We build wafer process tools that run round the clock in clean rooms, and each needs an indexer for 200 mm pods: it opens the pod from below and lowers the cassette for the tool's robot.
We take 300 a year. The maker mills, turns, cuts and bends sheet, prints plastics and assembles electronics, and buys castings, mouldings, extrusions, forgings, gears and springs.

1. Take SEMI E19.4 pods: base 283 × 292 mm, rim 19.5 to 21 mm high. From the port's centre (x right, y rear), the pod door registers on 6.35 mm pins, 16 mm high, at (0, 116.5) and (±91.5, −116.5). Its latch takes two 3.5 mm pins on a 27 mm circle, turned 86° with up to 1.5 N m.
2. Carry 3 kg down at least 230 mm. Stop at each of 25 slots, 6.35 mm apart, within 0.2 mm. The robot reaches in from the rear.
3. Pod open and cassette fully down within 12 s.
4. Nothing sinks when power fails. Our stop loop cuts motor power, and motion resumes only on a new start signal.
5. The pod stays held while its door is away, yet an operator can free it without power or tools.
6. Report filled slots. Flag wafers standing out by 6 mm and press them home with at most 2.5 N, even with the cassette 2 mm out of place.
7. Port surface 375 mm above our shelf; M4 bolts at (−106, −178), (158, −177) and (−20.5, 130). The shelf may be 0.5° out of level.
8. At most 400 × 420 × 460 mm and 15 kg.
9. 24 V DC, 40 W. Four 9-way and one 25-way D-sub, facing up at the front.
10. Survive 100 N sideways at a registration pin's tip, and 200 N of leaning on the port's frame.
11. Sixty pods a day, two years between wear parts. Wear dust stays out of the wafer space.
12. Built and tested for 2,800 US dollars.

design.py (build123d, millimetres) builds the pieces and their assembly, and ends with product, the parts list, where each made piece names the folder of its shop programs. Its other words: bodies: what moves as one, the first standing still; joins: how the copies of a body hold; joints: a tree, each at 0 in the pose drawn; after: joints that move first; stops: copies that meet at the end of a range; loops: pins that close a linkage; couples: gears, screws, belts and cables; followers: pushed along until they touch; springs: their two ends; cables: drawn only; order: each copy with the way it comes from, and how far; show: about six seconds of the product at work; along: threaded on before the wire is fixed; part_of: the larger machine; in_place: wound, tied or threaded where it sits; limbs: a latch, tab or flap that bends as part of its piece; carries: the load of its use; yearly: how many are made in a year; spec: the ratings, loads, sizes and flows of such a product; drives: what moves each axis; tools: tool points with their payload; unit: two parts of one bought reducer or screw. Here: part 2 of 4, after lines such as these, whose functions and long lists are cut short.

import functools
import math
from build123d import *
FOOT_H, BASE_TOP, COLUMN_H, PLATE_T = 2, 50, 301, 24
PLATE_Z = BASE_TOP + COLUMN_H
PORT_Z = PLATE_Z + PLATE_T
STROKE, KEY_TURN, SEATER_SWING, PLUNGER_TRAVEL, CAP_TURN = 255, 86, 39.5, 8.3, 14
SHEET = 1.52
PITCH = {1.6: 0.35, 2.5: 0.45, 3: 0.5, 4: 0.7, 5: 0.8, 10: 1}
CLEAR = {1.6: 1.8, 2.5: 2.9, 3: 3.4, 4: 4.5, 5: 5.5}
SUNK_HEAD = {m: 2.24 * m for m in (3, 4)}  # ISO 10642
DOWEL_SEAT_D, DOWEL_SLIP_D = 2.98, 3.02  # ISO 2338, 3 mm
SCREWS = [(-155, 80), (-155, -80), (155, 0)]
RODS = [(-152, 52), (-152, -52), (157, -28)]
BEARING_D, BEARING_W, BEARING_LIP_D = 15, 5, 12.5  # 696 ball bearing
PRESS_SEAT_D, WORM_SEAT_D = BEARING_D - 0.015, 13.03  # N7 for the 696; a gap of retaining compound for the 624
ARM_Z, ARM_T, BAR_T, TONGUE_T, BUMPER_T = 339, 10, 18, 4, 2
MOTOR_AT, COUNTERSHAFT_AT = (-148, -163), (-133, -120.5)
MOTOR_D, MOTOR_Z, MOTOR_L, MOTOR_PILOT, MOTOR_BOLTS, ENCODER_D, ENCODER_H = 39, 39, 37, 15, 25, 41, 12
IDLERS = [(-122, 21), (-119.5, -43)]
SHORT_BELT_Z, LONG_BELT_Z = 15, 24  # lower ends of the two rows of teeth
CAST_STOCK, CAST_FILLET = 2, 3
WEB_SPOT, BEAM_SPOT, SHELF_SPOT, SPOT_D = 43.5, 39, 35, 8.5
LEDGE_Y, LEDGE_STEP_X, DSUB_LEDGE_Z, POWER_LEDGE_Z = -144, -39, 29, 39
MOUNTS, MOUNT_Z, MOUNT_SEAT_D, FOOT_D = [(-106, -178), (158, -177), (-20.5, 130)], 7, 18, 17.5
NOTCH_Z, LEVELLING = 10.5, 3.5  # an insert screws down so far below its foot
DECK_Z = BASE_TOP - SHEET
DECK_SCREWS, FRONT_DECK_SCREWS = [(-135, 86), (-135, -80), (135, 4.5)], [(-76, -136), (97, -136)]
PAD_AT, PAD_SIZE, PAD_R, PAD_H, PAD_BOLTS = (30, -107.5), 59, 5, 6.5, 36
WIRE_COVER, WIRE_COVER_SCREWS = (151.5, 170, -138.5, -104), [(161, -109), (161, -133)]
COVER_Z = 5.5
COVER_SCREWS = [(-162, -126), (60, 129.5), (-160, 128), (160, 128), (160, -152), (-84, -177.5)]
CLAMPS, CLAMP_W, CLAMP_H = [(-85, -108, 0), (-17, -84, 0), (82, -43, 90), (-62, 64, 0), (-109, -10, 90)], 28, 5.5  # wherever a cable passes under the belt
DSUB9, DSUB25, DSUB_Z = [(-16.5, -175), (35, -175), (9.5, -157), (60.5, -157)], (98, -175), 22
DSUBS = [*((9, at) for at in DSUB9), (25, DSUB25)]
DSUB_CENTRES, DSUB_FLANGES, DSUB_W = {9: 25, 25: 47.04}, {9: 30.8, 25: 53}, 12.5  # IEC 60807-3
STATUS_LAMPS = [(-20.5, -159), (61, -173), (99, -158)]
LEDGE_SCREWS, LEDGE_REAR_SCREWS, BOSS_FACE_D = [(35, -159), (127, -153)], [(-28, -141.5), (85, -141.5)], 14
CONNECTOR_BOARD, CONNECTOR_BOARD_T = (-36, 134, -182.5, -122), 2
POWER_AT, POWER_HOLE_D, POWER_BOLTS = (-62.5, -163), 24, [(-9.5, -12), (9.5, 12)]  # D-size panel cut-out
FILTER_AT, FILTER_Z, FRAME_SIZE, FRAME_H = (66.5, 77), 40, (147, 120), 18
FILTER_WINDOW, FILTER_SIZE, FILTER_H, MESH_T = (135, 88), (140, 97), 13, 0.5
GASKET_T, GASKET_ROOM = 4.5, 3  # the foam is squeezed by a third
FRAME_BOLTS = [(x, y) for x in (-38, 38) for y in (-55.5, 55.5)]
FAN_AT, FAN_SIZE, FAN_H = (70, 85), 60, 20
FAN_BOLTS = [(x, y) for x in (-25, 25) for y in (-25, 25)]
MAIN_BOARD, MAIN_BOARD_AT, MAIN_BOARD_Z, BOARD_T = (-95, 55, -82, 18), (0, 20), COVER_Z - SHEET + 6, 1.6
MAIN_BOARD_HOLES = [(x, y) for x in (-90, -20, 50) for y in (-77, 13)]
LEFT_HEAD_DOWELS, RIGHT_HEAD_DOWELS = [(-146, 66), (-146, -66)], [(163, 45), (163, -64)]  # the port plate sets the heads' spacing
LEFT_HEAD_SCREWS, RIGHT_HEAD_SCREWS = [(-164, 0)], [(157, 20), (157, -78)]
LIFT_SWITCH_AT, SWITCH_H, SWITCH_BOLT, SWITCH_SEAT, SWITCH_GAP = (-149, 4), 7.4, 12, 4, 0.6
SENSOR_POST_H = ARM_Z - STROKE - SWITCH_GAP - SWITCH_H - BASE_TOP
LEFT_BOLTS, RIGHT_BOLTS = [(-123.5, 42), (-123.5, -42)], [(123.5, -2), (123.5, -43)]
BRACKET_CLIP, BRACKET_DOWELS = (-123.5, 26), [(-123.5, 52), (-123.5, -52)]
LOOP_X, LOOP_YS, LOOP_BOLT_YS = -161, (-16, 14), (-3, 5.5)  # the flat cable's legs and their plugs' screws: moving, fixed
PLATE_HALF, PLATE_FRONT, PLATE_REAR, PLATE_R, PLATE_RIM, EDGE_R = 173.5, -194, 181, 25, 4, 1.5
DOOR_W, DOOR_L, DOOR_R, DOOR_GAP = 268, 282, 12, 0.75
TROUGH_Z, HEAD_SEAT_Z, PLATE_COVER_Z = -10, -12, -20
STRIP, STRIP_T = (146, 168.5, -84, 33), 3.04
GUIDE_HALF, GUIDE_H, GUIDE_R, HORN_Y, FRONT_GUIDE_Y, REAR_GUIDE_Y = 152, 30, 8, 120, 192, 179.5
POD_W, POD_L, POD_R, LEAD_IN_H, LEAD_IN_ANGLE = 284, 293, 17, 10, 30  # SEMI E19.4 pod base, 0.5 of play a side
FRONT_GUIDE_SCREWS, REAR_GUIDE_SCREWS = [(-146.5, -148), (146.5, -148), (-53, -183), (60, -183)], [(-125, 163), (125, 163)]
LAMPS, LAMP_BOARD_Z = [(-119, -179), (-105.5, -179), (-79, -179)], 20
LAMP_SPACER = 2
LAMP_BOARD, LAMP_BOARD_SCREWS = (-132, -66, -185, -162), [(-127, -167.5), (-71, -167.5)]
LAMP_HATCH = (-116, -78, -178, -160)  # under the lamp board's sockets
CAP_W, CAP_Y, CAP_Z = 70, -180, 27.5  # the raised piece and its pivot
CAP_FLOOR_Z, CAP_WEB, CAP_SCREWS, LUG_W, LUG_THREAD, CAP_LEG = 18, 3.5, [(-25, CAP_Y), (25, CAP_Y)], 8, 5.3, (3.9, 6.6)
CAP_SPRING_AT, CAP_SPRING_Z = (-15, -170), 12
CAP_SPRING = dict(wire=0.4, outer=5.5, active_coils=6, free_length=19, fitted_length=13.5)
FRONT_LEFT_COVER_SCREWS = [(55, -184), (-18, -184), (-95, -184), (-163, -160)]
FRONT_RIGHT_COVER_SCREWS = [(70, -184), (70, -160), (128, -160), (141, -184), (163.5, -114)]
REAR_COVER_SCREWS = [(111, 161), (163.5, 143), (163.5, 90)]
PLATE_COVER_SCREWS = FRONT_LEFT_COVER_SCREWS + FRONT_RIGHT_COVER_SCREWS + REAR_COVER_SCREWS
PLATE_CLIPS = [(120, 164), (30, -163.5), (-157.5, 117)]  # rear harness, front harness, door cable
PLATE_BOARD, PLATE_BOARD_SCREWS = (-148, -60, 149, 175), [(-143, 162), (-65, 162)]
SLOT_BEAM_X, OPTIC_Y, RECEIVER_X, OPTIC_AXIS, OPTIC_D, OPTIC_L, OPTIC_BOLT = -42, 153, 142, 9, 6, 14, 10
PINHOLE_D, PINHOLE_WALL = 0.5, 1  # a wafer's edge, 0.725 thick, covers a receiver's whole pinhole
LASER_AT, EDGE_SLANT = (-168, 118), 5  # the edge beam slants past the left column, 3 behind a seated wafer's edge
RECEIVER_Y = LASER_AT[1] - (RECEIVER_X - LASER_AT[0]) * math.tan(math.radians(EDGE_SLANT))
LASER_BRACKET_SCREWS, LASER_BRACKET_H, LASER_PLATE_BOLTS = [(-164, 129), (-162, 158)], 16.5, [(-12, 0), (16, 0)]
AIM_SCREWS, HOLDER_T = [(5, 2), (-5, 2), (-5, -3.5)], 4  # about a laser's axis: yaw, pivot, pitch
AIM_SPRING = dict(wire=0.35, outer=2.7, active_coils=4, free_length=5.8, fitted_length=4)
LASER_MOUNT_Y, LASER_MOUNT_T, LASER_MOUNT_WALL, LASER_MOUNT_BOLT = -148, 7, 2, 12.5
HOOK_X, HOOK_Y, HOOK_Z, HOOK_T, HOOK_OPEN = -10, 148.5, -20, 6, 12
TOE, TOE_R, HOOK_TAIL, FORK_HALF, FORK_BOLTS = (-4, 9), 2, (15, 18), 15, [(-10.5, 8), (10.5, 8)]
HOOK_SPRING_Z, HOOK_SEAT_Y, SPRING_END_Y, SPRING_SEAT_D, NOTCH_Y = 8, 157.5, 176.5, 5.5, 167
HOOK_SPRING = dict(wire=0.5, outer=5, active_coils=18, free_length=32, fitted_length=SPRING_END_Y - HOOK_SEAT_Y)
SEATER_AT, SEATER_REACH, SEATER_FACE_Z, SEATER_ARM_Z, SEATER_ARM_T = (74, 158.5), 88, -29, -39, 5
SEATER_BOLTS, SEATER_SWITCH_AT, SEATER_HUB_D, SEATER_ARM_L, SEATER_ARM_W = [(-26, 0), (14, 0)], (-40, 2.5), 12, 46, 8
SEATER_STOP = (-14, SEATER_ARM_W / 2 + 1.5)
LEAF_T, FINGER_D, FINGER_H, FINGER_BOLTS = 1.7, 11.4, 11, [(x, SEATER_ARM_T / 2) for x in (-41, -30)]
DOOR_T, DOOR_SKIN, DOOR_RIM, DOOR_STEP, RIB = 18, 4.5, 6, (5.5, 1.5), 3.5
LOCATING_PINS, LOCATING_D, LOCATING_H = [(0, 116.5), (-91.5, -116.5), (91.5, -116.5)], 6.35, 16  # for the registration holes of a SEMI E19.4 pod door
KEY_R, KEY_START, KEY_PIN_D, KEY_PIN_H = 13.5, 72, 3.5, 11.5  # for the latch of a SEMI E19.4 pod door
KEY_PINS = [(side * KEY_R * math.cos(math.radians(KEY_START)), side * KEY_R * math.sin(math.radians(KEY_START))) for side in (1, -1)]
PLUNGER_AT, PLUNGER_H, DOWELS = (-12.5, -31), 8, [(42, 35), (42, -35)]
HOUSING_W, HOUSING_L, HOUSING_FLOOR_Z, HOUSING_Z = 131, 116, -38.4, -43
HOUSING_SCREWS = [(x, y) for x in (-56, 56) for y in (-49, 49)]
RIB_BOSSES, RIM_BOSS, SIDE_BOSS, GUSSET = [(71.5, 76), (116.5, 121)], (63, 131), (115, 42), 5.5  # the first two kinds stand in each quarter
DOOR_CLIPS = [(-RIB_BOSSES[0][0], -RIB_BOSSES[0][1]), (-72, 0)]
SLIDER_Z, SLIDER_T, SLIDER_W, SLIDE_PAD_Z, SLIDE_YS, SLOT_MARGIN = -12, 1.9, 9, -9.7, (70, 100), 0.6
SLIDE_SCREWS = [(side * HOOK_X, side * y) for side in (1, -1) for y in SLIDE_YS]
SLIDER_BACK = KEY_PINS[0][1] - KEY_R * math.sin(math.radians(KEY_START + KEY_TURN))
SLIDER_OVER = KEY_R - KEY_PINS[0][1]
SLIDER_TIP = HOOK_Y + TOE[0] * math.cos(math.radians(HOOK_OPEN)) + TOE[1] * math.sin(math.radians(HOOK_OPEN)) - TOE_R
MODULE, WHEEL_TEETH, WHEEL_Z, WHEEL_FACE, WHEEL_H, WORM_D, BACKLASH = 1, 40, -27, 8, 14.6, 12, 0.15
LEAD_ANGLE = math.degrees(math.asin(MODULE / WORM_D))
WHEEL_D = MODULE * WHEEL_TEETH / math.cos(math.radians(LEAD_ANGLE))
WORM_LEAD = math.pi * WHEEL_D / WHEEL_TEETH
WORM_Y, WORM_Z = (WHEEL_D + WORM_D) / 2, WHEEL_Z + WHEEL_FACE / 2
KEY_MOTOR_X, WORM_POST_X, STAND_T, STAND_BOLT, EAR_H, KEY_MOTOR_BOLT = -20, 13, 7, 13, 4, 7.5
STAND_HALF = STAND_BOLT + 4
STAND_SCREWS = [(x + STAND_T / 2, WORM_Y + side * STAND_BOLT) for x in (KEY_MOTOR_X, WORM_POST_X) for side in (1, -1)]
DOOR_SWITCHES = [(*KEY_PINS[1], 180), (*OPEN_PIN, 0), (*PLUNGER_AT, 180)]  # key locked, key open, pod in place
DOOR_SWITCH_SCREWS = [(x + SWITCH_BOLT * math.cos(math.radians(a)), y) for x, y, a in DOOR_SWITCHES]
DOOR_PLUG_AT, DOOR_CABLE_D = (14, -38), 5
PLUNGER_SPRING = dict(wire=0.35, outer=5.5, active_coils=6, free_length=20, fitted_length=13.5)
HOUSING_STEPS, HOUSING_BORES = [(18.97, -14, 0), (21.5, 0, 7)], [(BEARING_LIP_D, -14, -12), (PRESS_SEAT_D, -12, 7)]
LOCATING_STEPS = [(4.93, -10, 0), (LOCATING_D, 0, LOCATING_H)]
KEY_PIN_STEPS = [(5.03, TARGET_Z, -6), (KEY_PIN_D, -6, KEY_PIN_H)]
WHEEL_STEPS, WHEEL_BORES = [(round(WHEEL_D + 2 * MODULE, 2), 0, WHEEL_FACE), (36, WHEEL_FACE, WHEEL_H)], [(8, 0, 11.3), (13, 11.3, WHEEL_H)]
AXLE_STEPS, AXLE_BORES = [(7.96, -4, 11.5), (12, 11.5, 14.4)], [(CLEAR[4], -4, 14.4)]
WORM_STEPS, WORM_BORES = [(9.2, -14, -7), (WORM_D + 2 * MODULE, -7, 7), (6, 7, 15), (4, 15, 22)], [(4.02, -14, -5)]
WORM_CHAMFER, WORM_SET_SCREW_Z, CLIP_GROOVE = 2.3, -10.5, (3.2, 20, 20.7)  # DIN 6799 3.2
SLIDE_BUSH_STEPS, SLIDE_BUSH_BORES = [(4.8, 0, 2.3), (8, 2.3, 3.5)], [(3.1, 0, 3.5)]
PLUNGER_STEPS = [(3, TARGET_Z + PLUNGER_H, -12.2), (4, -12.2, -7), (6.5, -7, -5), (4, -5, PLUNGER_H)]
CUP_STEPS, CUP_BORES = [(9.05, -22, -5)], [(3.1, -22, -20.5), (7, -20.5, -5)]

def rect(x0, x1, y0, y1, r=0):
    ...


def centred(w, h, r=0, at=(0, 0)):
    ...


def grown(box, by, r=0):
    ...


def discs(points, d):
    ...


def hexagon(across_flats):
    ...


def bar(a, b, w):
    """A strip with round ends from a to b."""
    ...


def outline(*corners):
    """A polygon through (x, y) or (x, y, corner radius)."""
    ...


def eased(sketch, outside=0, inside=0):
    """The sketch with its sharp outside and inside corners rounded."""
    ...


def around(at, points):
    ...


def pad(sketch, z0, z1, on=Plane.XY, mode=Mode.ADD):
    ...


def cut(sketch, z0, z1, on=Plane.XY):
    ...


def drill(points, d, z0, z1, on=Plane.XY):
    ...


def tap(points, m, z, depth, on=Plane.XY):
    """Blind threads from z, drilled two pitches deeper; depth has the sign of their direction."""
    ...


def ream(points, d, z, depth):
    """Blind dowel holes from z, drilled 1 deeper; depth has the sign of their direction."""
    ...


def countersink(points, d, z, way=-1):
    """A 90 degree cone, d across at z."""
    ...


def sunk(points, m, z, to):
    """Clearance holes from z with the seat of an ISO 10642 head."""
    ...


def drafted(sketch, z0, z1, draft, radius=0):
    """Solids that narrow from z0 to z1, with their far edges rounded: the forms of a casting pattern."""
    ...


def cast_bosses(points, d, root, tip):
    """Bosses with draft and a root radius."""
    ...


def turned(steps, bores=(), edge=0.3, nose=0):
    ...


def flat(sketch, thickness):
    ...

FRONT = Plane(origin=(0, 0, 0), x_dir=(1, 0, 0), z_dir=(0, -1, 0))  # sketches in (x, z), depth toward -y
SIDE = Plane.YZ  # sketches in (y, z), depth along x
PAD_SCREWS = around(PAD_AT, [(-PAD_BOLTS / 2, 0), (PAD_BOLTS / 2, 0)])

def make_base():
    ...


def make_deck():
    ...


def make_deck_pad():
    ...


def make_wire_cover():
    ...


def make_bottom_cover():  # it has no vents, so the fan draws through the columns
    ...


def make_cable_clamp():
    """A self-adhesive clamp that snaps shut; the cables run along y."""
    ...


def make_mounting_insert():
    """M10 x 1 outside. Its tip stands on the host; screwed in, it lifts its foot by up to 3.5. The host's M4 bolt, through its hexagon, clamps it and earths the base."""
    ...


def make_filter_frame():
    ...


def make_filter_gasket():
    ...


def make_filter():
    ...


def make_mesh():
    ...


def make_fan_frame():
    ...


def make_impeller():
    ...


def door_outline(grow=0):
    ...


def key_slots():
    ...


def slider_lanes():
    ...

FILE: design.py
@functools.cache
def door_casting():
    # A skin with rim, middle frame, ribs and bosses, parted at its top face
    low = -DOOR_T - CAST_STOCK
    x, y, w, h = DOOR_W / 2 - DOOR_RIM, DOOR_L / 2 - DOOR_RIM, HOUSING_W / 2, HOUSING_L / 2
    ribs = [centred(HOUSING_W, HOUSING_L, 2), centred(2 * DOOR_W, RIB), centred(RIB, 2 * DOOR_L), discs(LOCATING_PINS[:1], 11), bar(DOOR_CLIPS[1], (-DOOR_CLIPS[1][0], 0), 9), bar(SIDE_BOSS, (140, SIDE_BOSS[1]), 10)]
    gussets = []
    for sx, sy in ((1, 1), (1, -1), (-1, 1), (-1, -1)):
        ribs += [bar((sx * 45, sy * 49.5), (sx * 140, sy * 144.5), RIB), discs([(sx * RIB_BOSSES[0][0], sy * RIB_BOSSES[0][1])], 10), bar((sx * RIB_BOSSES[1][0], sy * RIB_BOSSES[1][1]), (sx * 140, sy * 144.5), 10)]
        ribs += [bar((sx * RIM_BOSS[0], sy * RIM_BOSS[1]), (sx * RIM_BOSS[0], sy * 150), 7)]
        gussets += [bar((sx * (bx - GUSSET), sy * (by + GUSSET)), (sx * (bx + GUSSET), sy * (by - GUSSET)), RIB + 1) for bx, by in RIB_BOSSES]
    ribs += [bar(at, (at[0], -150), 11) for at in LOCATING_PINS[1:]] + [bar(at, (at[0] * 1.2, at[1]), 12) for at in LEFT_BOLTS + RIGHT_BOLTS + BRACKET_DOWELS]
    ribs += [bar(bolt, dowel, 12) for bolt, dowel in zip(LEFT_BOLTS, BRACKET_DOWELS)]
    ribs += [bar(at, (-at[0], at[1]), 9) & rect(*sorted((at[0] * 2, 0)), -150, 150) for at in SLIDE_SCREWS]
    middle = centred(2 * w - 10, 2 * h - 10) - [rect(*sorted((sx - math.copysign(5, sx), sx * 2)), *sorted((sy - math.copysign(5, sy), sy * 2)), 4.9) for sx, sy in HOUSING_SCREWS]
    with BuildPart() as p:
        add(drafted(door_outline(CAST_STOCK), CAST_STOCK, low, 1))
        add(drafted(eased(centred(2 * x, 2 * y) - ribs, outside=3), low, -DOOR_SKIN, 2, 2), mode=Mode.SUBTRACT)
        add(drafted(eased(middle, outside=3), low, -DOOR_SKIN, 2, 2), mode=Mode.SUBTRACT)
        add(drafted(Sketch() + gussets, 0.5 - DOOR_SKIN, low, 2))
        add(cast_bosses(DOWELS, 9, -DOOR_SKIN, low) + cast_bosses([PLUNGER_AT], 15, -DOOR_SKIN, low))
    return p.part


def make_port_door():
    with BuildPart() as p:
        add(door_casting())
        pad(door_outline(), -DOOR_T, 0, mode=Mode.INTERSECT)
        cut(door_outline(1) - door_outline(-DOOR_STEP[0]), -DOOR_STEP[1], 0)
        cut(key_slots(), -DOOR_SKIN - 1, 0)
        cut(slider_lanes(), -DOOR_T, SLIDE_PAD_Z)
        drill(LOCATING_PINS, 4.9, -DOOR_T, 0)
        drill(DOWELS, DOWEL_SEAT_D, -DOOR_T, 0)
        drill([PLUNGER_AT], 4.1, -DOOR_T, 0)
        drill([PLUNGER_AT], 9, -DOOR_T, CUP_STEPS[0][2])
        tap(LEFT_BOLTS + RIGHT_BOLTS, 5, -DOOR_T, 9)
        ream(BRACKET_DOWELS, DOWEL_SLIP_D, -DOOR_T, 7)
        tap(HOUSING_SCREWS + DOOR_CLIPS, 3, -DOOR_T, 10)
        spare = [(sx * x, sy * y) for x, y in [*RIB_BOSSES, RIM_BOSS] for sx in (1, -1) for sy in (1, -1)] + [SIDE_BOSS, (-DOOR_CLIPS[1][0], 0)]
        drill([at for at in spare if at not in DOOR_CLIPS], 3 - PITCH[3], -DOOR_T, 8 - DOOR_T)  # pilot holes of the spare bosses
        tap(SLIDE_SCREWS, 3, SLIDE_PAD_Z, 6)
    return p.part


def make_registration_pin():
    return turned(LOCATING_STEPS, nose=3)


def make_latch_pin():
    return turned(KEY_PIN_STEPS, nose=1.6)


def make_latch_housing():
    posts = [rect(*sorted((x - math.copysign(5, x), x * 2)), *sorted((y - math.copysign(5, y), y * 2)), 4.9) for x, y in HOUSING_SCREWS]
    room = eased(centred(HOUSING_W - 6, HOUSING_L - 6) - posts, outside=3.3) - discs(DOWELS, 9)
    with BuildPart() as p:
        pad(centred(HOUSING_W, HOUSING_L, 8), HOUSING_Z, -DOOR_T)
        cut(room, HOUSING_FLOOR_Z, -DOOR_T)
        pad(discs([(0, 0)], 14), HOUSING_FLOOR_Z, WHEEL_Z)
        fence = WORM_Y + STAND_HALF  # both stands bear on it, and it sets the worm's distance from the wheel
        pad(rect(KEY_MOTOR_X - 3, WORM_POST_X + STAND_T + 3, fence, fence + 4, 1), HOUSING_FLOOR_Z, HOUSING_FLOOR_Z + EAR_H)
        cut(rect(-6.5, 0.5, -70, -50), -DOOR_T - 6, -DOOR_T)  # the cable's way out
        cut(rect(-46, 4, -50, -39, 4) + rect(-54, -26, -4, 12, 4) + rect(36, 56, -24, 24, 4), HOUSING_Z, HOUSING_FLOOR_Z)  # ways to the wiring
        drill([(0, 0)], 8, WHEEL_Z - 4, WHEEL_Z)
        drill([(0, 0)], 4, HOUSING_Z, WHEEL_Z)
        drill(DOWELS, DOWEL_SLIP_D, HOUSING_Z, -DOOR_T)
        drill(HOUSING_SCREWS, CLEAR[3], HOUSING_Z, -DOOR_T)
        drill(STAND_SCREWS + DOOR_SWITCH_SCREWS + [DOOR_PLUG_AT], 3, HOUSING_Z, HOUSING_FLOOR_Z)
    return p.part


def make_latch_cover():
    return flat(centred(HOUSING_W - 4, HOUSING_L - 4, 6) - discs(HOUSING_SCREWS, CLEAR[3]), SHEET)


def wheel_outline():
    """Involute teeth, one of them on the x axis."""
    pressure = math.atan(math.tan(math.radians(20)) / math.cos(math.radians(LEAD_ANGLE)))
    pitch_r = WHEEL_D / 2
    base_r, root_r, tip_r = pitch_r * math.cos(pressure), pitch_r - 1.25 * MODULE, WHEEL_STEPS[0][0] / 2
    involute = lambda r: math.tan(a := math.acos(min(base_r / r, 1))) - a
    half = lambda r: math.pi / 2 / WHEEL_TEETH - BACKLASH / 2 / WHEEL_D + involute(pitch_r) - involute(r)
    at = lambda r, a: (r * math.cos(a), r * math.sin(a))
    with BuildSketch() as s:
        with BuildLine():
            for k in range(WHEEL_TEETH):
                a, step = 2 * math.pi * k / WHEEL_TEETH, 2 * math.pi / WHEEL_TEETH
                for side in (-1, 1):
                    ThreePointArc(*(at(r, a + side * half(r)) for r in (root_r, pitch_r, tip_r)))
                Line(at(tip_r, a - half(tip_r)), at(tip_r, a + half(tip_r)))
                Line(at(root_r, a + half(root_r)), at(root_r, a + step - half(root_r)))
        make_face()
    return s.sketch


def make_key_wheel():
    # Worm wheel and key rotor in one
    # It is hobbed straight, and lapped in with its worm until a throat 0.03 deep gives 2 of line contact (380 MPa on one tooth at 1.5 N m)
    twist = math.degrees(WHEEL_FACE * math.tan(math.radians(LEAD_ANGLE)) / (WHEEL_D / 2))
    with BuildPart() as p:
        add(Solid.extrude_linear_with_rotation((Rot(0, 0, -twist / 2) * wheel_outline()).face(), (0, 0, 0), (0, 0, WHEEL_FACE), twist))
        pad(discs([(0, 0)], WHEEL_STEPS[1][0]), WHEEL_FACE, WHEEL_H)
        for d, z0, z1 in WHEEL_BORES:
            drill([(0, 0)], d, z0, z1)
        drill(KEY_PINS, 5, 0, WHEEL_H)
    return p.part


def make_key_axle():
    with BuildPart() as p:
        add(turned(AXLE_STEPS, AXLE_BORES, edge=0.2))
        countersink([(0, 0)], SUNK_HEAD[4], AXLE_STEPS[-1][2])
    return p.part


WORM_ROOT_W = round(WORM_LEAD / 2 + BACKLASH / 2 - 2.5 * MODULE * math.tan(math.radians(20)), 2)


def make_worm():  # hardened, and run in PFPE cleanroom grease
    root, over = WORM_D / 2 - 1.25 * MODULE, WORM_D / 2 + MODULE + 0.2
    wide = WORM_ROOT_W / 2 + (over - root) * math.tan(math.radians(20))
    groove = Plane.XZ * outline((root, -WORM_ROOT_W / 2), (over, -wide), (over, wide), (root, WORM_ROOT_W / 2))
    turn = Solid.sweep(groove.face(), Wire([Edge.make_helix(WORM_LEAD, WORM_LEAD, WORM_D / 2)]), is_frenet=True)
    with BuildPart() as p:
        add(Rot(0, 0, 90) * turned(WORM_STEPS, WORM_BORES, edge=0.3))
        tip, end = WORM_STEPS[1][0] / 2, WORM_STEPS[1][2]
        for side in (1, -1):  # the thread's ends are bevelled to its root
            revolve(Plane.XZ * outline((tip - WORM_CHAMFER, side * end), (tip + 1, side * end), (tip + 1, side * (end - WORM_CHAMFER - 1))), Axis.Z, mode=Mode.SUBTRACT)
        for k in range(-3, 3):
            add(Pos(0, 0, k * WORM_LEAD) * turn, mode=Mode.SUBTRACT)
        cut(discs([(0, 0)], 6) - discs([(0, 0)], CLIP_GROOVE[0]), *CLIP_GROOVE[1:])
        drill([(0, WORM_SET_SCREW_Z)], 3, 0, -6, SIDE)
    return p.part


def stand(half, top):
    """A small upright with two ears, about the worm's axis; it lies with that axis along z."""
    foot, ear = HOUSING_FLOOR_Z - WORM_Z, STAND_HALF
    return outline((-ear, foot), (ear, foot), (ear, foot + EAR_H), (half, foot + EAR_H, 1.6), (half, top, 4), (-half, top, 4), (-half, foot + EAR_H, 1.6), (-ear, foot + EAR_H))


def make_motor_stand():
    with BuildPart() as p:
        pad(stand(8, 10.2), 0, STAND_T)
        drill([(0, 0)], 10, 0, STAND_T)
        drill([(0, -KEY_MOTOR_BOLT), (0, KEY_MOTOR_BOLT)], CLEAR[2.5], 0, STAND_T)
        drill([(side * STAND_BOLT, STAND_T / 2) for side in (1, -1)], CLEAR[3], 0, 20, FRONT)
    return p.part


def make_worm_stand():
    with BuildPart() as p:
        pad(stand(8.5, 8.5), 0, STAND_T)
        drill([(0, 0)], 10.5, 0, STAND_T)
        drill([(0, 0)], WORM_SEAT_D, STAND_T - 5, STAND_T)
        drill([(side * STAND_BOLT, STAND_T / 2) for side in (1, -1)], CLEAR[3], 0, 20, FRONT)
    return p.part


def make_key_motor():
    with BuildPart() as p:
        add(turned([(22, -36, 0), (9.9, 0, 1.5)], [(4.06, -10, 1.5)], edge=0.4))
        drill([(0, -KEY_MOTOR_BOLT), (0, KEY_MOTOR_BOLT)], 2.5, -5, 0)
    return p.part


def make_key_motor_shaft():
    with BuildPart() as p:
        add(turned([(4, -9.9, 13.5)]))
        cut(rect(1.5, 3, -2, 2), 5, 14)
    return p.part


def make_slider():
    # A latch pin runs in its yoke; its tip holds a hook open while the pod is locked
    x, y = KEY_PINS[0]
    far = KEY_R * math.cos(math.radians(KEY_START + KEY_TURN))
    yoke = rect(far - 5.5, x + 5.5, y - 4.8, y + 4.8, 2.5) + rect(HOOK_X - SLIDER_W / 2, HOOK_X + SLIDER_W / 2, y, SLIDER_TIP - 4, 1)
    yoke += rect(HOOK_X - 2.5, HOOK_X + 2.5, y + 10, SLIDER_TIP, 0.5)
    guides = [bar((HOOK_X, at - SLIDER_OVER - SLOT_MARGIN), (HOOK_X, at + SLIDER_BACK + SLOT_MARGIN), 5.1) for at in SLIDE_YS]
    return flat(eased(yoke, inside=0.5) - bar((far - SLOT_MARGIN, y), (x + SLOT_MARGIN, y), 5.3) - guides, SLIDER_T)


def make_slide_bush():
    return turned(SLIDE_BUSH_STEPS, SLIDE_BUSH_BORES, edge=0.2)


def make_plunger():
    return turned(PLUNGER_STEPS, edge=0.2, nose=1)


def make_plunger_cup():
    return turned(CUP_STEPS, CUP_BORES, edge=0.2)


def coil(spring):
    return turned([(spring["outer"], 0, spring["fitted_length"])], [(spring["outer"] - 2 * spring["wire"], 0, spring["fitted_length"])], edge=0)


def make_plunger_spring():
    return coil(PLUNGER_SPRING)


def make_door_plug():
    with BuildPart() as p:
        pad(rect(-4, 20, -5, 5, 1) - discs([(0, 0)], CLEAR[3]), 0, SWITCH_SEAT)
        pad(rect(4, 20, -5, 5, 1), SWITCH_SEAT, 12)
    return p.part


CLIP_REACH, CLIP_T = 8.5, 0.8


def make_cable_clip():
    """A P-clip; its screw stands at the origin, and the cable runs along y."""
    r = DOOR_CABLE_D / 2 + 0.1
    with BuildPart() as p:
        pad(rect(-4, CLIP_REACH, 0, 2 * CLIP_T) + discs([(CLIP_REACH, r + CLIP_T)], 2 * (r + CLIP_T)) - discs([(CLIP_REACH, r + CLIP_T)], 2 * r), -3.5, 3.5, FRONT)
        drill([(0, 0)], CLEAR[3], 0, 2 * CLIP_T)
    return p.part


def make_proximity_switch():
    """It senses above the origin."""
    with BuildPart() as p:
        pad(rect(-4, 19, -4, 4, 0.5), 0, SWITCH_H)
        drill([(SWITCH_BOLT, 0)], 3.2, 0, SWITCH_H)
        drill([(SWITCH_BOLT, 0)], 6.2, SWITCH_SEAT, SWITCH_H)
    return p.part


# ---- Port plate
HOOKS = [Pos(HOOK_X, HOOK_Y), Rot(0, 0, 180) * Pos(HOOK_X, HOOK_Y)]
FORK_SCREWS = [(side * (HOOK_X + x), side * (HOOK_Y + y)) for side in (1, -1) for x, y in FORK_BOLTS]
OPTIC_SCREWS = [(SLOT_BEAM_X + side * bolt, y) for bolt, y in ((LASER_MOUNT_BOLT, LASER_MOUNT_Y - LASER_MOUNT_T / 2), (OPTIC_BOLT, OPTIC_Y)) for side in (1, -1)]
EDGE_BEAM = Plane(origin=(*LASER_AT, -OPTIC_AXIS), x_dir=Vector(0, 1).rotate(Axis.Z, -EDGE_SLANT), z_dir=Vector(1, 0).rotate(Axis.Z, -EDGE_SLANT))  # the laser plate's seat
RECEIVER_SCREWS = [(RECEIVER_X + side * OPTIC_BOLT * EDGE_BEAM.x_dir.X, RECEIVER_Y + side * OPTIC_BOLT * EDGE_BEAM.x_dir.Y) for side in (1, -1)]


def plate_outline(inset=0):
    return rect(-PLATE_HALF + inset, PLATE_HALF - inset, PLATE_FRONT + inset, PLATE_REAR - inset, PLATE_R - inset)


def lugs(points):
    """Bosses in the plate's trough; those near the rim run into it."""
    return [bar((x, y), (math.copysign(200, x), y), 9) if abs(x) > 160 else bar((x, y), (x, -220), 9) if y < -180 else discs([(x, y)], 9) for x, y in points]


def make_port_plate():
    land = rect(120, RECEIVER_X + 5, RECEIVER_Y - 14.5, RECEIVER_Y + 14.5, 3)
    trough = plate_outline(PLATE_RIM) - door_outline(DOOR_GAP + 5) - land - lugs(LASER_BRACKET_SCREWS)
    below_covers = trough - lugs(PLATE_COVER_SCREWS)
    floor = below_covers - rect(-200, 0, -101, 101) - rect(0, 200, -101, 80) - discs(PLATE_BOARD_SCREWS, 8)
    with BuildPart() as p:
        pad(plate_outline(), -PLATE_T, 0)
        fillet(p.edges().group_by(Axis.Z)[-1], EDGE_R)
        cut(door_outline(DOOR_GAP), -PLATE_T, 0)
        for sketch, z in ((trough, PLATE_COVER_Z), (below_covers, HEAD_SEAT_Z), (floor, TROUGH_Z)):
            cut(eased(sketch, outside=2.5), -PLATE_T, z)
        cut(eased(bar((-160, 14), (-160, 66), 9) + bar((-160, 66), (-152, 108), 9), inside=3), HEAD_SEAT_Z, -5)  # the door cable's groove
        for hook in HOOKS:
            cut(hook * rect(-16, 16, -15, 5), -PLATE_T, TROUGH_Z)
            cut(hook * rect(-6, 6, -15, 5, 2.5), -PLATE_T, -7)
            cut(hook * rect(-6.5, 6.5, -1.5, 25.5, 3.3), -PLATE_T, 0)  # its front wall stops the hook upright
        cut(centred(7, 2 * OPTIC_Y, at=(SLOT_BEAM_X, 0)), -PLATE_T, TROUGH_Z - OPTIC_AXIS + 3.5)
        cut(centred(16, 20, at=(SLOT_BEAM_X, LASER_MOUNT_Y + 5)), -PLATE_T, TROUGH_Z - 3)  # a key reaches the slot laser's aiming screws
        cut(grown(STRIP, 0.2, 2.7), -STRIP_T, 0)
        cut(grown(LAMP_HATCH, 0, 3.3), TROUGH_Z, 0)
        ream(LEFT_HEAD_DOWELS + RIGHT_HEAD_DOWELS, DOWEL_SLIP_D, HEAD_SEAT_Z, 4.5)
        sunk(RODS[:2] + LEFT_HEAD_SCREWS + LASER_BRACKET_SCREWS[:1], 3, 0, -PLATE_T)
        drill(RODS[2:] + RIGHT_HEAD_SCREWS, CLEAR[3], -PLATE_T, 0)
        drill(FRONT_GUIDE_SCREWS + REAR_GUIDE_SCREWS, 4, -PLATE_T, 0)
        tap(PLATE_COVER_SCREWS, 3, PLATE_COVER_Z, 6)
        tap(FORK_SCREWS + OPTIC_SCREWS + around(SEATER_AT, SEATER_BOLTS) + PLATE_CLIPS, 3, TROUGH_Z, 6.8)
        tap(PLATE_BOARD_SCREWS, 3, HEAD_SEAT_Z, 6)
        tap(RECEIVER_SCREWS + LASER_BRACKET_SCREWS[1:], 3, -PLATE_T, 9)
        cut(centred(16, 14, 2.5, SEATER_AT), TROUGH_Z, -2.5)
    return p.part


def make_side_strip():
    with BuildPart() as p:
        pad(grown(STRIP, 0, 2.5), 0, STRIP_T)
        sunk(RODS[2:] + RIGHT_HEAD_SCREWS, 3, STRIP_T, 0)
    return p.part


def plate_cover(shape, screws):
    return flat(eased(shape & plate_outline(PLATE_RIM + 0.5), outside=1.5, inside=3) - discs(screws, CLEAR[3]), SHEET)


def make_front_left_cover():
    return plate_cover(rect(-180, 62, -200, -167) + rect(-180, -95, -200, -150), FRONT_LEFT_COVER_SCREWS)


def make_front_right_cover():
    return plate_cover(rect(62.5, 180, -200, -150) + rect(146, 180, -200, -106), FRONT_RIGHT_COVER_SCREWS)


def make_rear_cover():
    return plate_cover(rect(100, 180, 154, 200) + rect(154, 180, 83, 200), REAR_COVER_SCREWS)


def hook_notch():
    return rect(HOOK_X - 6.5, HOOK_X + 16.5, 130, NOTCH_Y, 3.3)


def guide(reach):
    """A guide on the +y side, with the lead-in for the pod and the notch and spring seat of its hook."""
    # Its acetal is a static-dissipative grade
    flare = LEAD_IN_H * math.tan(math.radians(LEAD_IN_ANGLE))
    with BuildPart() as p:
        pad(rect(-GUIDE_HALF, GUIDE_HALF, 0, reach, GUIDE_R), 0, GUIDE_H)
        fillet(p.edges().group_by(Axis.Z)[-1], EDGE_R)
        cut(rect(-200, 200, -10, HORN_Y), 0, GUIDE_H)
        cut(centred(POD_W, POD_L, POD_R), 0, GUIDE_H)
        add(drafted(centred(POD_W + 2 * flare, POD_L + 2 * flare, POD_R + flare), GUIDE_H, GUIDE_H - LEAD_IN_H, LEAD_IN_ANGLE), mode=Mode.SUBTRACT)
        cut(hook_notch(), 0, GUIDE_H - 2)
        drill([(HOOK_X, HOOK_SPRING_Z)], SPRING_SEAT_D, -NOTCH_Y + 1, -SPRING_END_Y, FRONT)
    return p.part


def make_rear_guide():
    with BuildPart() as p:
        add(guide(REAR_GUIDE_Y))
        cut(rect(-115, -26, 156, 175, 5) + rect(16, 115, 156, 175, 5), 0, LAMP_BOARD_Z)
        sunk(REAR_GUIDE_SCREWS, 4, GUIDE_H, 0)
    return p.part


def cap_pocket():
    return rect(-CAP_W / 2 - 0.5, CAP_W / 2 + 0.5, CAP_Y - 10.3, CAP_Y + 19, 2.4)


def cap_leg_slot():
    middle = sum(CAP_LEG) / 2
    return bar((middle, -164), (middle, -156), 5)


def make_front_guide():
    with BuildPart() as p:
        add(Rot(0, 0, 180) * guide(FRONT_GUIDE_Y))
        cut(grown(LAMP_BOARD, 2, 5) + rect(68, 138, -187, -160, 5), 0, LAMP_BOARD_Z)
        cut(rect(-144, -65, -187, -157, 3) + rect(79, 144, -187, -157, 3), GUIDE_H - 0.4, GUIDE_H)  # fields for the labels
        drill(LAMPS, 5.2, LAMP_BOARD_Z, GUIDE_H)
        drill(LAMPS, 6.5, LAMP_BOARD_Z, LAMP_BOARD_Z + LAMP_SPACER + 1.5)
        tap(LAMP_BOARD_SCREWS, 3, LAMP_BOARD_Z, 7.2)
        sunk(FRONT_GUIDE_SCREWS, 4, GUIDE_H, 0)
        cut(cap_pocket(), CAP_FLOOR_Z, GUIDE_H)
        cut(cap_leg_slot(), CAP_FLOOR_Z, GUIDE_H)
        drill([CAP_SPRING_AT], 6, CAP_SPRING_Z, GUIDE_H)
        drill(CAP_SCREWS, CLEAR[3], 0, GUIDE_H)
        drill(CAP_SCREWS, 6.5, 0, CAP_FLOOR_Z - CAP_WEB)
    return p.part


def make_guide_cap():
    """The raised piece is the release by hand: pressed down at its rear, its leg opens the front hook, and the pod is tipped out from under the rear one."""
    heel = Vector(13, CAP_FLOOR_Z - CAP_Z).rotate(Axis.Z, CAP_TURN) + Vector(CAP_Y, CAP_Z)  # it meets the pocket's floor at the end of the turn, and the toe at rest
    body = outline((-187.5, CAP_FLOOR_Z), (-184.5, CAP_FLOOR_Z), (-183, 22), (-168, 22), (heel.X, heel.Y), (-163.5, 24), (-162, GUIDE_H),
                   (-167.5, 40.5, 1.5), (-183, 37, 1.5), (-189.3, GUIDE_H), (-189.3, 25))
    leg = outline((-157, 0.2), (-155.5, 4), (-162, 27), (-166, 26), (-164.6, 21.5), (-160.2, 4.3), (-163.6, 1), (-163.6, 0.2))
    with BuildPart() as p:
        pad(body, -CAP_W / 2, CAP_W / 2, SIDE)
        pad(rect(-CAP_W / 2, CAP_W / 2, CAP_Y - 9.5, CAP_Y + 18.2, 2.4) + rect(*CAP_LEG, -170, -150), 0, 45, mode=Mode.INTERSECT)
        cut(rect(CAP_LEG[1], HOOK_T / 2 - HOOK_X + 1, CAP_Y + 11, -HORN_Y), 0, CAP_Z + 1)  # room for the open hook's head
        pad(leg, *CAP_LEG, SIDE)
        cut(Sketch() + [centred(LUG_W + 0.6, 10.5, at=(x, y + 0.5)) for x, y in CAP_SCREWS], 0, CAP_Z + 4.5)
        drill([(CAP_Y, CAP_Z)], 3.3, -CAP_W / 2, CAP_W / 2, SIDE)
        drill([CAP_SPRING_AT], 6.2, 0, CAP_SPRING_Z + CAP_SPRING["fitted_length"])
    return p.part


def make_cap_lug():
    # It stands on y = 0, and the raised piece's pin runs along z
    axis = CAP_Z - CAP_FLOOR_Z
    with BuildPart() as p:
        pad(outline((-3.5, 0), (3.5, 0), (3.5, axis + 3.5, 3), (-3.5, axis + 3.5, 3)), -LUG_W / 2, LUG_W / 2)
        drill([(0, axis)], DOWEL_SEAT_D, -LUG_W / 2, LUG_W / 2)
        tap([(0, 0)], 3, 0, -LUG_THREAD, FRONT)
    return p.part


def make_cap_spring():
    return coil(CAP_SPRING)


def make_hook():
    """Upright, it is shut. The inner step of its nose stands over a pod rim 19.5 high, and the outer one still catches a rim of 21."""
    nose = [(-6.5, 45.5, 1), (-9, 43, 0.5), (-9, 41.3, 0.3), (-6.3, 41.7, 1.6), (-4.8, 40, 0.5), (-1.5, 40, 1.6)]
    x, y = HOOK_TAIL
    tail = [(5, y - 3.2, 1.6), (x + 3.2, y - 3.2, 3), (x + 3.2, y + 3.2, 3), (5, y + 3.2, 1.6)]
    body = outline((-1.5, -3.5, 1.5), (5, -3.5, 3), *tail, (5, 45.5, 3), *nose, (-1.5, TOE[1] + TOE_R, 1.6), (TOE[0], TOE[1] + TOE_R), (TOE[0], -3.5))
    seat = Rot(0, 0, HOOK_OPEN) * rect(HOOK_SEAT_Y - HOOK_Y, 20, HOOK_SPRING_Z - HOOK_Z - 4.3, HOOK_SPRING_Z - HOOK_Z + 4.3, 1.6)
    with BuildPart() as p:
        pad(body + discs([TOE], 2 * TOE_R) + outline((TOE[0], -3.5), (0, -3.5), (0, 0), (TOE[0], 0)) - seat, -HOOK_T / 2, HOOK_T / 2)
        drill([(0, 0)], 3.03, -HOOK_T / 2, HOOK_T / 2)
        pad(discs([HOOK_TAIL], 3), HOOK_T / 2, HOOK_T / 2 + 3)  # the raised piece's leg bears on this stud
    return p.part

def make_hook_fork():
    top = TROUGH_Z - HOOK_Z
    with BuildPart() as p:
        pad(rect(-FORK_HALF, FORK_HALF, -4.5, 14, 1) - rect(-HOOK_T / 2 - 0.1, HOOK_T / 2 + 0.1, -10, 10.5, 2.5), -3.7, top)
        drill([(0, 0)], DOWEL_SEAT_D, -FORK_HALF, FORK_HALF, SIDE)
        drill(FORK_BOLTS, CLEAR[3], -3.7, top)
        drill(FORK_BOLTS, 6, -3.7, top - 10)
    return p.part


def make_hook_spring():
    return coil(HOOK_SPRING)


def make_optic_mount():
    # A receiver's mount. The beam runs along z; the face y = 0 lies on the plate
    ear = OPTIC_BOLT + 3.5
    with BuildPart() as p:
        pad(outline((-ear, 0), (ear, 0), (ear, 6), (5.2, 6, 1.6), (5.2, 14, 3), (-5.2, 14, 3), (-5.2, 6, 1.6), (-ear, 6)), -5, 5)
        drill([(0, OPTIC_AXIS)], OPTIC_D + 0.1, -5, 5 - PINHOLE_WALL)
        drill([(0, OPTIC_AXIS)], PINHOLE_D, -5, 5)
        drill([(-OPTIC_BOLT, 0), (OPTIC_BOLT, 0)], CLEAR[3], 0, -7, FRONT)
    return p.part


def make_optic():
    """A laser or receiver module; it looks along +z."""
    return turned([(OPTIC_D, 5 - OPTIC_L, 5)], [(3, 4, 5)], edge=0.2)


def make_laser_holder():
    # Three screws draw it against their springs, and tilt the laser by up to 4 degrees each way
    with BuildPart() as p:
        pad(rect(-7, 7, -5.5, 4.5, 1.5), 0, HOLDER_T)
        drill([(0, 0)], OPTIC_D + 0.1, 0, HOLDER_T)
        drill(AIM_SCREWS, 1.6, 0, HOLDER_T)
    return p.part


def make_aim_spring():
    return coil(AIM_SPRING)


def make_laser_mount():
    # It carries the slot laser's aiming screws. The beam runs along z; its foot lies on the plate
    ear, foot = LASER_MOUNT_BOLT + 3.5, -OPTIC_AXIS
    with BuildPart() as p:
        pad(outline((-ear, foot), (ear, foot), (ear, foot + 6), (7.6, foot + 6, 1.6), (7.6, 5, 2), (-7.6, 5, 2), (-7.6, foot + 6, 1.6), (-ear, foot + 6)), -LASER_MOUNT_T, 0)
        cut(rect(-9.4, 9.4, foot + 2.4, 10, 1.6), -LASER_MOUNT_T, -LASER_MOUNT_WALL)
        drill([(0, 0)], OPTIC_D + 1.2, -LASER_MOUNT_T, 0)
        drill(AIM_SCREWS, CLEAR[1.6], -LASER_MOUNT_WALL, 0)
        drill([(side * LASER_MOUNT_BOLT, -LASER_MOUNT_T / 2) for side in (1, -1)], CLEAR[3], 0, -foot, FRONT)
    return p.part


LASER_BORE_D = 9


def make_laser_bracket():
    face = lambda y: (LASER_AT[0] + (y - LASER_AT[1]) * math.tan(math.radians(EDGE_SLANT)), y)
    with BuildPart() as p:
        pad(outline(face(102), (-157, 102, 1), (-153, 107, 5), (-140, 107, 2), (-140, 143, 2), (-156, 143, 5), (-156, 174, 2), (-169, 174, 8), (-169, 151, 1), (*face(151), 2.4)), -LASER_BRACKET_H, 0)
        cut(Pos(*LASER_AT) * Rot(0, 0, -EDGE_SLANT) * rect(-5, 11, -8, 8, 2.5), -LASER_BRACKET_H + 1.2, 0)
        tap(LASER_BRACKET_SCREWS[:1], 3, 0, -7)
        drill(LASER_BRACKET_SCREWS[1:], CLEAR[3], -LASER_BRACKET_H, 0)
        drill(LASER_BRACKET_SCREWS[1:], 6, -LASER_BRACKET_H, -12)
        drill([(0, 0)], LASER_BORE_D, 0, 32, EDGE_BEAM)
        tap(LASER_PLATE_BOLTS, 3, 0, 6, EDGE_BEAM)
    return p.part


def make_laser_plate():
    return flat(rect(-16, 22, OPTIC_AXIS - LASER_BRACKET_H, 5.5, 1) - discs(LASER_PLATE_BOLTS, CLEAR[3]) - discs(AIM_SCREWS, CLEAR[1.6]), SHEET)


SEATER_SWITCH_Z = SEATER_ARM_Z + SEATER_ARM_T + SWITCH_GAP + SWITCH_H


def make_seater_bracket():
    face = SEATER_FACE_Z - 2.5
    with BuildPart() as p:
        pad(rect(-57, 19, -8.5, 8.5, 2), face, TROUGH_Z)
        cut(rect(-60, -18, -10, 10), face, SEATER_SWITCH_Z)
        cut(rect(-8, 8, -10, 10), SEATER_FACE_Z, TROUGH_Z)
        drill([(0, 0)], 4.1, face, SEATER_FACE_Z)
        drill([(-4.5, 0), (4.5, 0)], CLEAR[1.6], face, SEATER_FACE_Z)
        drill([SEATER_STOP], DOWEL_SEAT_D, face, TROUGH_Z)
        drill(SEATER_BOLTS, CLEAR[3], face, TROUGH_Z)
        drill(SEATER_BOLTS, 6, face, TROUGH_Z - 10)
        tap(around(SEATER_SWITCH_AT, [(-SWITCH_BOLT, 0)]), 3, SEATER_SWITCH_Z, 6)
    return p.part


def make_seater_motor():
    with BuildPart() as p:
        pad(centred(12, 10, 1), 0, 9)
        pad(discs([(0, 0)], 12) & centred(12, 10), 9, 25)
        pad(discs([(0, 0)], 4), -0.7, 0)
        drill([(0, 0)], 3.06, -0.7, 6)
        drill([(-4.5, 0), (4.5, 0)], 1.6, 0, 3.5)
    return p.part


def make_seater_shaft():
    with BuildPart() as p:
        add(turned([(3, -10, 5.9)], edge=0.2))
        cut(rect(1, 3, -2, 2), -10, -2)
    return p.part


def make_seater_arm():
    """Parked, its edge rests on the stop pin; at the end of the swing, its lug does."""
    half = SEATER_ARM_W / 2
    lug = Rot(0, 0, 180 - 2 * math.degrees(math.atan2(SEATER_STOP[1], -SEATER_STOP[0])) - SEATER_SWING) * bar((0, 0), (15.5, 0), SEATER_ARM_W)
    with BuildPart() as p:
        pad(eased(discs([(0, 0)], SEATER_HUB_D) + rect(-SEATER_ARM_L, 0, -half, half, 1) + lug, inside=3.3), 0, SEATER_ARM_T)
        drill([(0, 0)], 3.02, 0, SEATER_ARM_T)
        tap([(0, SEATER_ARM_T / 2)], 3, 7, -9, SIDE)
        drill(FINGER_BOLTS, 2.5, -half, half, FRONT)
    return p.part


def make_seater_finger():
    """A leaf spring of 0.23 N/mm with a round head. At the stop the head stands 3 past a seated wafer's edge, and presses it home with 1.2 N."""
    back, head = -SEATER_ARM_W / 2, discs([(-SEATER_REACH, 0)], FINGER_D)
    with BuildPart() as p:
        pad(eased(head + rect(-SEATER_REACH, FINGER_BOLTS[1][0] + 5, back - LEAF_T, back), inside=3.3), 0, SEATER_ARM_T)
        pad(head, 0, FINGER_H)
        drill(FINGER_BOLTS, CLEAR[2.5], -back, LEAF_T - back, FRONT)
    return p.part


# ---- Boards and sockets
def make_main_board():
    return flat(grown(MAIN_BOARD, 0, 3) - discs(MAIN_BOARD_HOLES, 3.2), BOARD_T)


def make_connector_board():
    locks = [at for pins, middle in DSUBS for at in around(middle, dsub_posts(pins))]
    return flat(grown(CONNECTOR_BOARD, 0, 2) - discs(LEDGE_SCREWS + LEDGE_REAR_SCREWS + locks, 3.2), CONNECTOR_BOARD_T)


def make_lamp_board():
    return flat(grown(LAMP_BOARD, 0, 3) - discs(LAMP_BOARD_SCREWS, 3.2), BOARD_T)


def make_plate_board():
    """Its parts face down, so it lies turned over about its long axis."""
    return flat(grown(PLATE_BOARD, 0, 4) - discs(PLATE_BOARD_SCREWS, 3.2), BOARD_T)


def dsub_posts(pins):
    return [(side * DSUB_CENTRES[pins] / 2, 0) for side in (1, -1)]


def make_dsub(pins, shell):
    """An upright D-sub plug (IEC 60807-3); its jack posts end in board locks, which are soldered in and earth the shell."""
    posts = dsub_posts(pins)
    d = lambda grow: outline(*((sx * (shell / 2 + grow - (0.7 if sy < 0 else 0)), sy * (4.1 + grow), 2 + grow) for sx, sy in ((-1, -1), (1, -1), (1, 1), (-1, 1))))
    contacts = [(2.77 * (k - (n - 1) / 2), y) for n, y in (((pins + 1) // 2, 1.42), (pins // 2, -1.42)) for k in range(n)]
    with BuildPart() as p:
        pad(centred(shell + 2, 10.5, 2) + discs(posts, 5), 0, 5.5)
        pad(discs(posts, 3), -CONNECTOR_BOARD_T - 1, 0)
        pad(centred(DSUB_FLANGES[pins], DSUB_W, 1), 5.5, 6.5)
        pad(d(0.5) - d(0), 6.5, 12.5)
        pad(discs(contacts, 1), 6.5, 11.5)
        pad(Sketch() + [Pos(*at) * hexagon(4.8) for at in posts] - discs(posts, 2.8), 6.5, 11.5)
    return p.part


def make_power_socket():
    with BuildPart() as p:
        pad(centred(26, 31, 3.5) - discs(POWER_BOLTS, 3.2), -3, 0)
        add(turned([(18, -17, -3), (22, -3, 9)], [(17, 0, 9)], edge=0.5))
        pad(discs([(-3, -2), (3, -2), (-2, 3), (2, 3)], 1.6), 0, 7)
    return p.part


def make_lamp(d, spacer=0):
    return turned([(d + 0.8, 0, spacer + 1), (d, spacer + 1, spacer + 1.72 * d)], edge=0, nose=d / 2 - 0.1)


# ---- Standard parts
def make_screw(standard, m, length):
    key = {1.6: 1.5, 2.5: 2, 3: 2.5, 4: 3, 5: 4}.get(m, 2)
    with BuildPart() as p:
        if standard == "ISO4026":
            pad(discs([(0, 0)], m), -length, 0)
            cut(hexagon(m / 2), -1.5, 0)
        elif standard == "ISO10642":
            revolve(Plane.XZ * outline((0, -length), (m / 2, -length), (m / 2, -0.62 * m), (1.12 * m, 0), (0, 0)), Axis.Z)
            cut(hexagon(key - 0.5), -0.44 * m, 0)
        elif standard == "ISO4762":
            add(turned([(m, -length, 0), ({1.6: 3, 2.5: 4.5, 3: 5.5, 4: 7, 5: 8.5}[m], 0, m)], edge=0, nose=0.1 * m))
            cut(hexagon(key), 0.45 * m, m)
        else:
            high = 0.55 * m if standard == "ISO7380" else 0.8 * m
            add(turned([(m, -length, 0), (1.9 * m - (0.1 if standard != "ISO7380" else 0), 0, high)], edge=0, nose=0.47 * m))
            cut(hexagon(key - 0.5) if standard == "ISO7380" else centred(m, 0.6) + centred(0.6, m), 0.3 * high, high)
    return p.part


def ring(outside, bore, width):
    return turned([(outside, 0, width)], [(bore, 0, width)], edge=0)


def make_nut(m, across_flats, height, insert=0):
    with BuildPart() as p:
        pad(hexagon(across_flats), 0, height)
        if insert:
            pad(discs([(0, 0)], 0.94 * across_flats), height, height + insert)
        drill([(0, 0)], m, 0, height + insert)
    return p.part


def make_dowel(length):
    return turned([(3, 0, length)])


def make_e_clip():
    return flat(discs([(0, 0)], 7) - discs([(0, 0)], 3.2) - rect(0, 5, -1.35, 1.35), 0.6)


# ---- Places
PORT = Pos(0, 0, PORT_Z)
OVER = Rot(180, 0, 0)
ALONG_X = SIDE.location  # a piece's z along x, its x along y


def upright_at(points, z):
    return [Pos(x, y, z) for x, y in points]


def hanging_at(points, z):
    return [Pos(x, y, z) * OVER for x, y in points]


def radial(place, z, r):
    """A set screw whose top lies at radius r on a piece's +x side."""
    return place * Pos(r, 0, z) * Rot(0, 90, 0)


MOTOR = Pos(*MOTOR_AT, MOTOR_Z)
COUNTERSHAFT_TOP = BASE_TOP + HOUSING_STEPS[-1][2]
SCREW_PLACES = [Pos(x, y) * Rot(0, 0, 0 if x < 0 else 180) for x, y in SCREWS]
BEARINGS = [*upright_at(SCREWS, BASE_TOP - 2 * BEARING_W), *upright_at(SCREWS, BASE_TOP - BEARING_W), *upright_at(SCREWS, PLATE_Z),
            Pos(*COUNTERSHAFT_AT, BASE_TOP + HOUSING_BORES[1][1]), Pos(*COUNTERSHAFT_AT, COUNTERSHAFT_TOP - BEARING_W), *upright_at(IDLERS, LONG_BELT_Z + 1)]
WORM_AXIS = PORT * Pos(0, WORM_Y, WORM_Z)
WORM = WORM_AXIS * ALONG_X * Rot(0, 0, 180)
PIVOTS = [PORT * hook * Pos(0, 0, HOOK_Z) for hook in HOOKS]
SEATER = PORT * Pos(*SEATER_AT)
RECEIVERS = [PORT * Pos(SLOT_BEAM_X, OPTIC_Y, TROUGH_Z) * Rot(0, 0, 180) * Rot(-90, 0, 0), Pos(RECEIVER_X, RECEIVER_Y, PLATE_Z) * Rot(0, 0, 90 - EDGE_SLANT) * Rot(-90, 0, 0)]
SLOT_LASER, EDGE_LASER = PORT * Pos(SLOT_BEAM_X, LASER_MOUNT_Y, TROUGH_Z - OPTIC_AXIS) * Rot(-90, 0, 0), Pos(0, 0, PLATE_Z) * EDGE_BEAM.location
AIM_GAP = AIM_SPRING["fitted_length"]
HOLDERS = [SLOT_LASER * Pos(0, 0, -LASER_MOUNT_WALL - AIM_GAP - HOLDER_T), EDGE_LASER * Pos(0, 0, AIM_GAP)]
DOOR_PLUGS = [PORT * Pos(*DOOR_PLUG_AT, HOUSING_FLOOR_Z), Pos(LOOP_X, LOOP_BOLT_YS[0], ARM_Z) * Rot(0, 0, -90) * OVER, Pos(LOOP_X, LOOP_BOLT_YS[1], PLATE_Z) * Rot(0, 0, 90) * OVER]
OPEN_HOOKS = [pivot * Rot(-HOOK_OPEN, 0, 0) * ALONG_X for pivot in PIVOTS]
SWITCHES = [Pos(*LIFT_SWITCH_AT, PLATE_Z) * Rot(0, 0, 90) * OVER, Pos(*LIFT_SWITCH_AT, BASE_TOP + SENSOR_POST_H) * Rot(0, 0, 90),
            SEATER * Pos(*SEATER_SWITCH_AT, SEATER_SWITCH_Z) * Rot(0, 180, 0), *(PORT * Pos(x, y, HOUSING_FLOOR_Z) * Rot(0, 0, a) for x, y, a in DOOR_SWITCHES)]
CLIPS = [PORT * Pos(*DOOR_CLIPS[0], -DOOR_T) * Rot(0, 0, 45) * OVER, PORT * Pos(*DOOR_CLIPS[1], -DOOR_T) * Rot(0, 0, 180) * OVER, Pos(*BRACKET_CLIP, ARM_Z) * Rot(0, 0, -90) * OVER,
         *(PORT * Pos(*at, TROUGH_Z) * Rot(0, 0, a) * OVER for at, a in zip(PLATE_CLIPS, (90, -90, 0)))]
FASTENERS = {
    "Deck screw": ("ISO7380", 3, 6), "Front deck screw": ("ISO4762", 3, 6), "Pad screw": ("ISO4762", 3, 8), "Bottom screw": ("ISO7380", 3, 6),
    "Frame screw": ("ISO10642", 3, 25), "Fan screw": ("ISO4762", 3, 25), "Motor screw": ("ISO4762", 3, 8), "Encoder screw": ("ISO7045", 2.5, 16),
    "Socket screw": ("ISO7380", 3, 10), "Ledge screw": ("ISO7380", 3, 12), "Board screw": ("ISO7045", 3, 6), "Bearing screw": ("ISO7380", 3, 6),
    "Idler screw": ("ISO10642", 4, 30), "Tension screw": ("ISO7380", 4, 30), "Pulley set screw": ("ISO4026", 3, 5), "Hub set screw": ("ISO4026", 3, 3),
    "Column screw": ("ISO4762", 4, 25), "Rod screw": ("ISO4762", 3, 16), "Head screw": ("ISO10642", 4, 25), "Panel screw": ("ISO7045", 3, 6),
    "Nut screw": ("ISO4762", 3, 12), "Bracket screw": ("ISO4762", 5, 25), "Plate screw": ("ISO10642", 3, 20), "Tie screw": ("ISO10642", 3, 25),
    "Guide screw": ("ISO10642", 4, 40), "Cap screw": ("ISO4762", 3, 8), "Cover screw": ("ISO7045", 3, 6), "Fork screw": ("ISO4762", 3, 16),
    "Optic screw": ("ISO4762", 3, 12), "Laser bracket screw": ("ISO10642", 3, 30), "Laser bracket bolt": ("ISO4762", 3, 20), "Switch screw": ("ISO7380", 3, 8),
    "Seater screw": ("ISO4762", 3, 16), "Seater motor screw": ("ISO4762", 1.6, 5), "Finger screw": ("ISO4762", 2.5, 8), "Housing screw": ("ISO7045", 3, 35),
    "Axle screw": ("ISO10642", 4, 30), "Stand screw": ("ISO4762", 3, 8), "Key motor screw": ("ISO4762", 2.5, 10), "Slide screw": ("ISO7380", 3, 8),
    "Clip screw": ("ISO7045", 3, 6), "Lamp screw": ("ISO7045", 3, 8), "Aim screw": ("ISO4762", 1.6, 10),
}

if __name__ == "__main__":
    screw = {name: make_screw(*size) for name, size in FASTENERS.items()}
    at = lambda places, piece: [place * piece for place in places]
    led5, led3, optic = make_lamp(5, LAMP_SPACER), make_lamp(3), make_optic()
    assembly = Compound(children=[
        make_base(),  # Base-1
        Pos(0, 0, DECK_Z) * make_deck(),  # Deck-1
        Pos(*PAD_AT, DECK_Z) * make_deck_pad(),  # Deck pad-1
        Pos(0, 0, DECK_Z) * make_wire_cover(),  # Wire cover-1
        Pos(0, 0, COVER_Z - SHEET) * make_bottom_cover(),  # Bottom cover-1
        *at([Pos(x, y, COVER_Z) * Rot(0, 0, a) for x, y, a in CLAMPS], make_cable_clamp()),  # Cable clamp
        *at(upright_at(MOUNTS, MOUNT_Z + LEVELLING), make_mounting_insert()),  # Mounting insert
        *at(upright_at(DECK_SCREWS + WIRE_COVER_SCREWS, BASE_TOP), screw["Deck screw"]),  # Deck screw
        *at(upright_at(FRONT_DECK_SCREWS, BASE_TOP), screw["Front deck screw"]),  # Front deck screw
        *at(hanging_at(PAD_SCREWS, WEB_SPOT), screw["Pad screw"]),  # Pad screw
        *at(hanging_at(COVER_SCREWS, COVER_Z - SHEET), screw["Bottom screw"]),  # Bottom screw
        Pos(*FILTER_AT, FILTER_Z) * make_filter_frame(),  # Filter frame-1
        Pos(*FILTER_AT, FILTER_Z) * make_filter_gasket(),  # Filter gasket-1
        Pos(*FILTER_AT, FILTER_Z + GASKET_ROOM) * make_filter(),  # Filter-1
        Pos(*FILTER_AT, FILTER_Z + GASKET_ROOM + FILTER_H) * make_mesh(),  # Mesh-1
        *at(upright_at(around(FILTER_AT, FRAME_BOLTS), FILTER_Z + FRAME_H), screw["Frame screw"]),  # Frame screw
        Pos(*FAN_AT, SHELF_SPOT - FAN_H) * make_fan_frame(),  # Fan-1
        Pos(*FAN_AT, SHELF_SPOT - FAN_H) * make_impeller(),  # Impeller-1
        *at(hanging_at(around(FAN_AT, FAN_BOLTS), SHELF_SPOT - FAN_H), screw["Fan screw"]),  # Fan screw
        Pos(*MAIN_BOARD_AT, MAIN_BOARD_Z) * make_main_board(),  # Main board-1
        *at(upright_at(around(MAIN_BOARD_AT, MAIN_BOARD_HOLES), COVER_Z - SHEET), ring(4.2, 3, 6)),  # Standoff
        Pos(0, 0, DSUB_Z - CONNECTOR_BOARD_T) * make_connector_board(),  # Connector board-1
        *at(upright_at(DSUB9, DSUB_Z), make_dsub(9, 16.9)),  # Serial plug
        Pos(*DSUB25, DSUB_Z) * make_dsub(25, 39),  # Parallel plug-1
        Pos(*STATUS_LAMPS[0], DSUB_Z) * led3,  # Fault lamp-1
        *at(upright_at(STATUS_LAMPS[1:], DSUB_Z), led3),  # Status lamp
        *at(upright_at(LEDGE_SCREWS, DSUB_LEDGE_Z), screw["Ledge screw"]),  # Ledge screw
        *at(hanging_at(LEDGE_SCREWS, DSUB_Z - CONNECTOR_BOARD_T), make_nut(3, 5.5, 2.4)),  # Ledge nut
        *at(upright_at(around(MAIN_BOARD_AT, MAIN_BOARD_HOLES), MAIN_BOARD_Z + BOARD_T), screw["Board screw"]),  # Board screw
        *at(hanging_at(LEDGE_REAR_SCREWS, DSUB_Z - CONNECTOR_BOARD_T), screw["Board screw"]),  # Board screw
        *at(hanging_at(LAMP_BOARD_SCREWS, PORT_Z + LAMP_BOARD_Z - BOARD_T), screw["Lamp screw"]),  # Lamp screw
        *at(hanging_at(PLATE_BOARD_SCREWS, PORT_Z + HEAD_SEAT_Z - BOARD_T), screw["Board screw"]),  # Board screw
        Pos(*POWER_AT, SHELF_SPOT) * make_power_socket(),  # Power socket-1
        *at(upright_at(around(POWER_AT, POWER_BOLTS), POWER_LEDGE_Z), screw["Socket screw"]),  # Socket screw
        *at(hanging_at(around(POWER_AT, POWER_BOLTS), SHELF_SPOT - 3), make_nut(3, 5.5, 2.4)),  # Socket nut
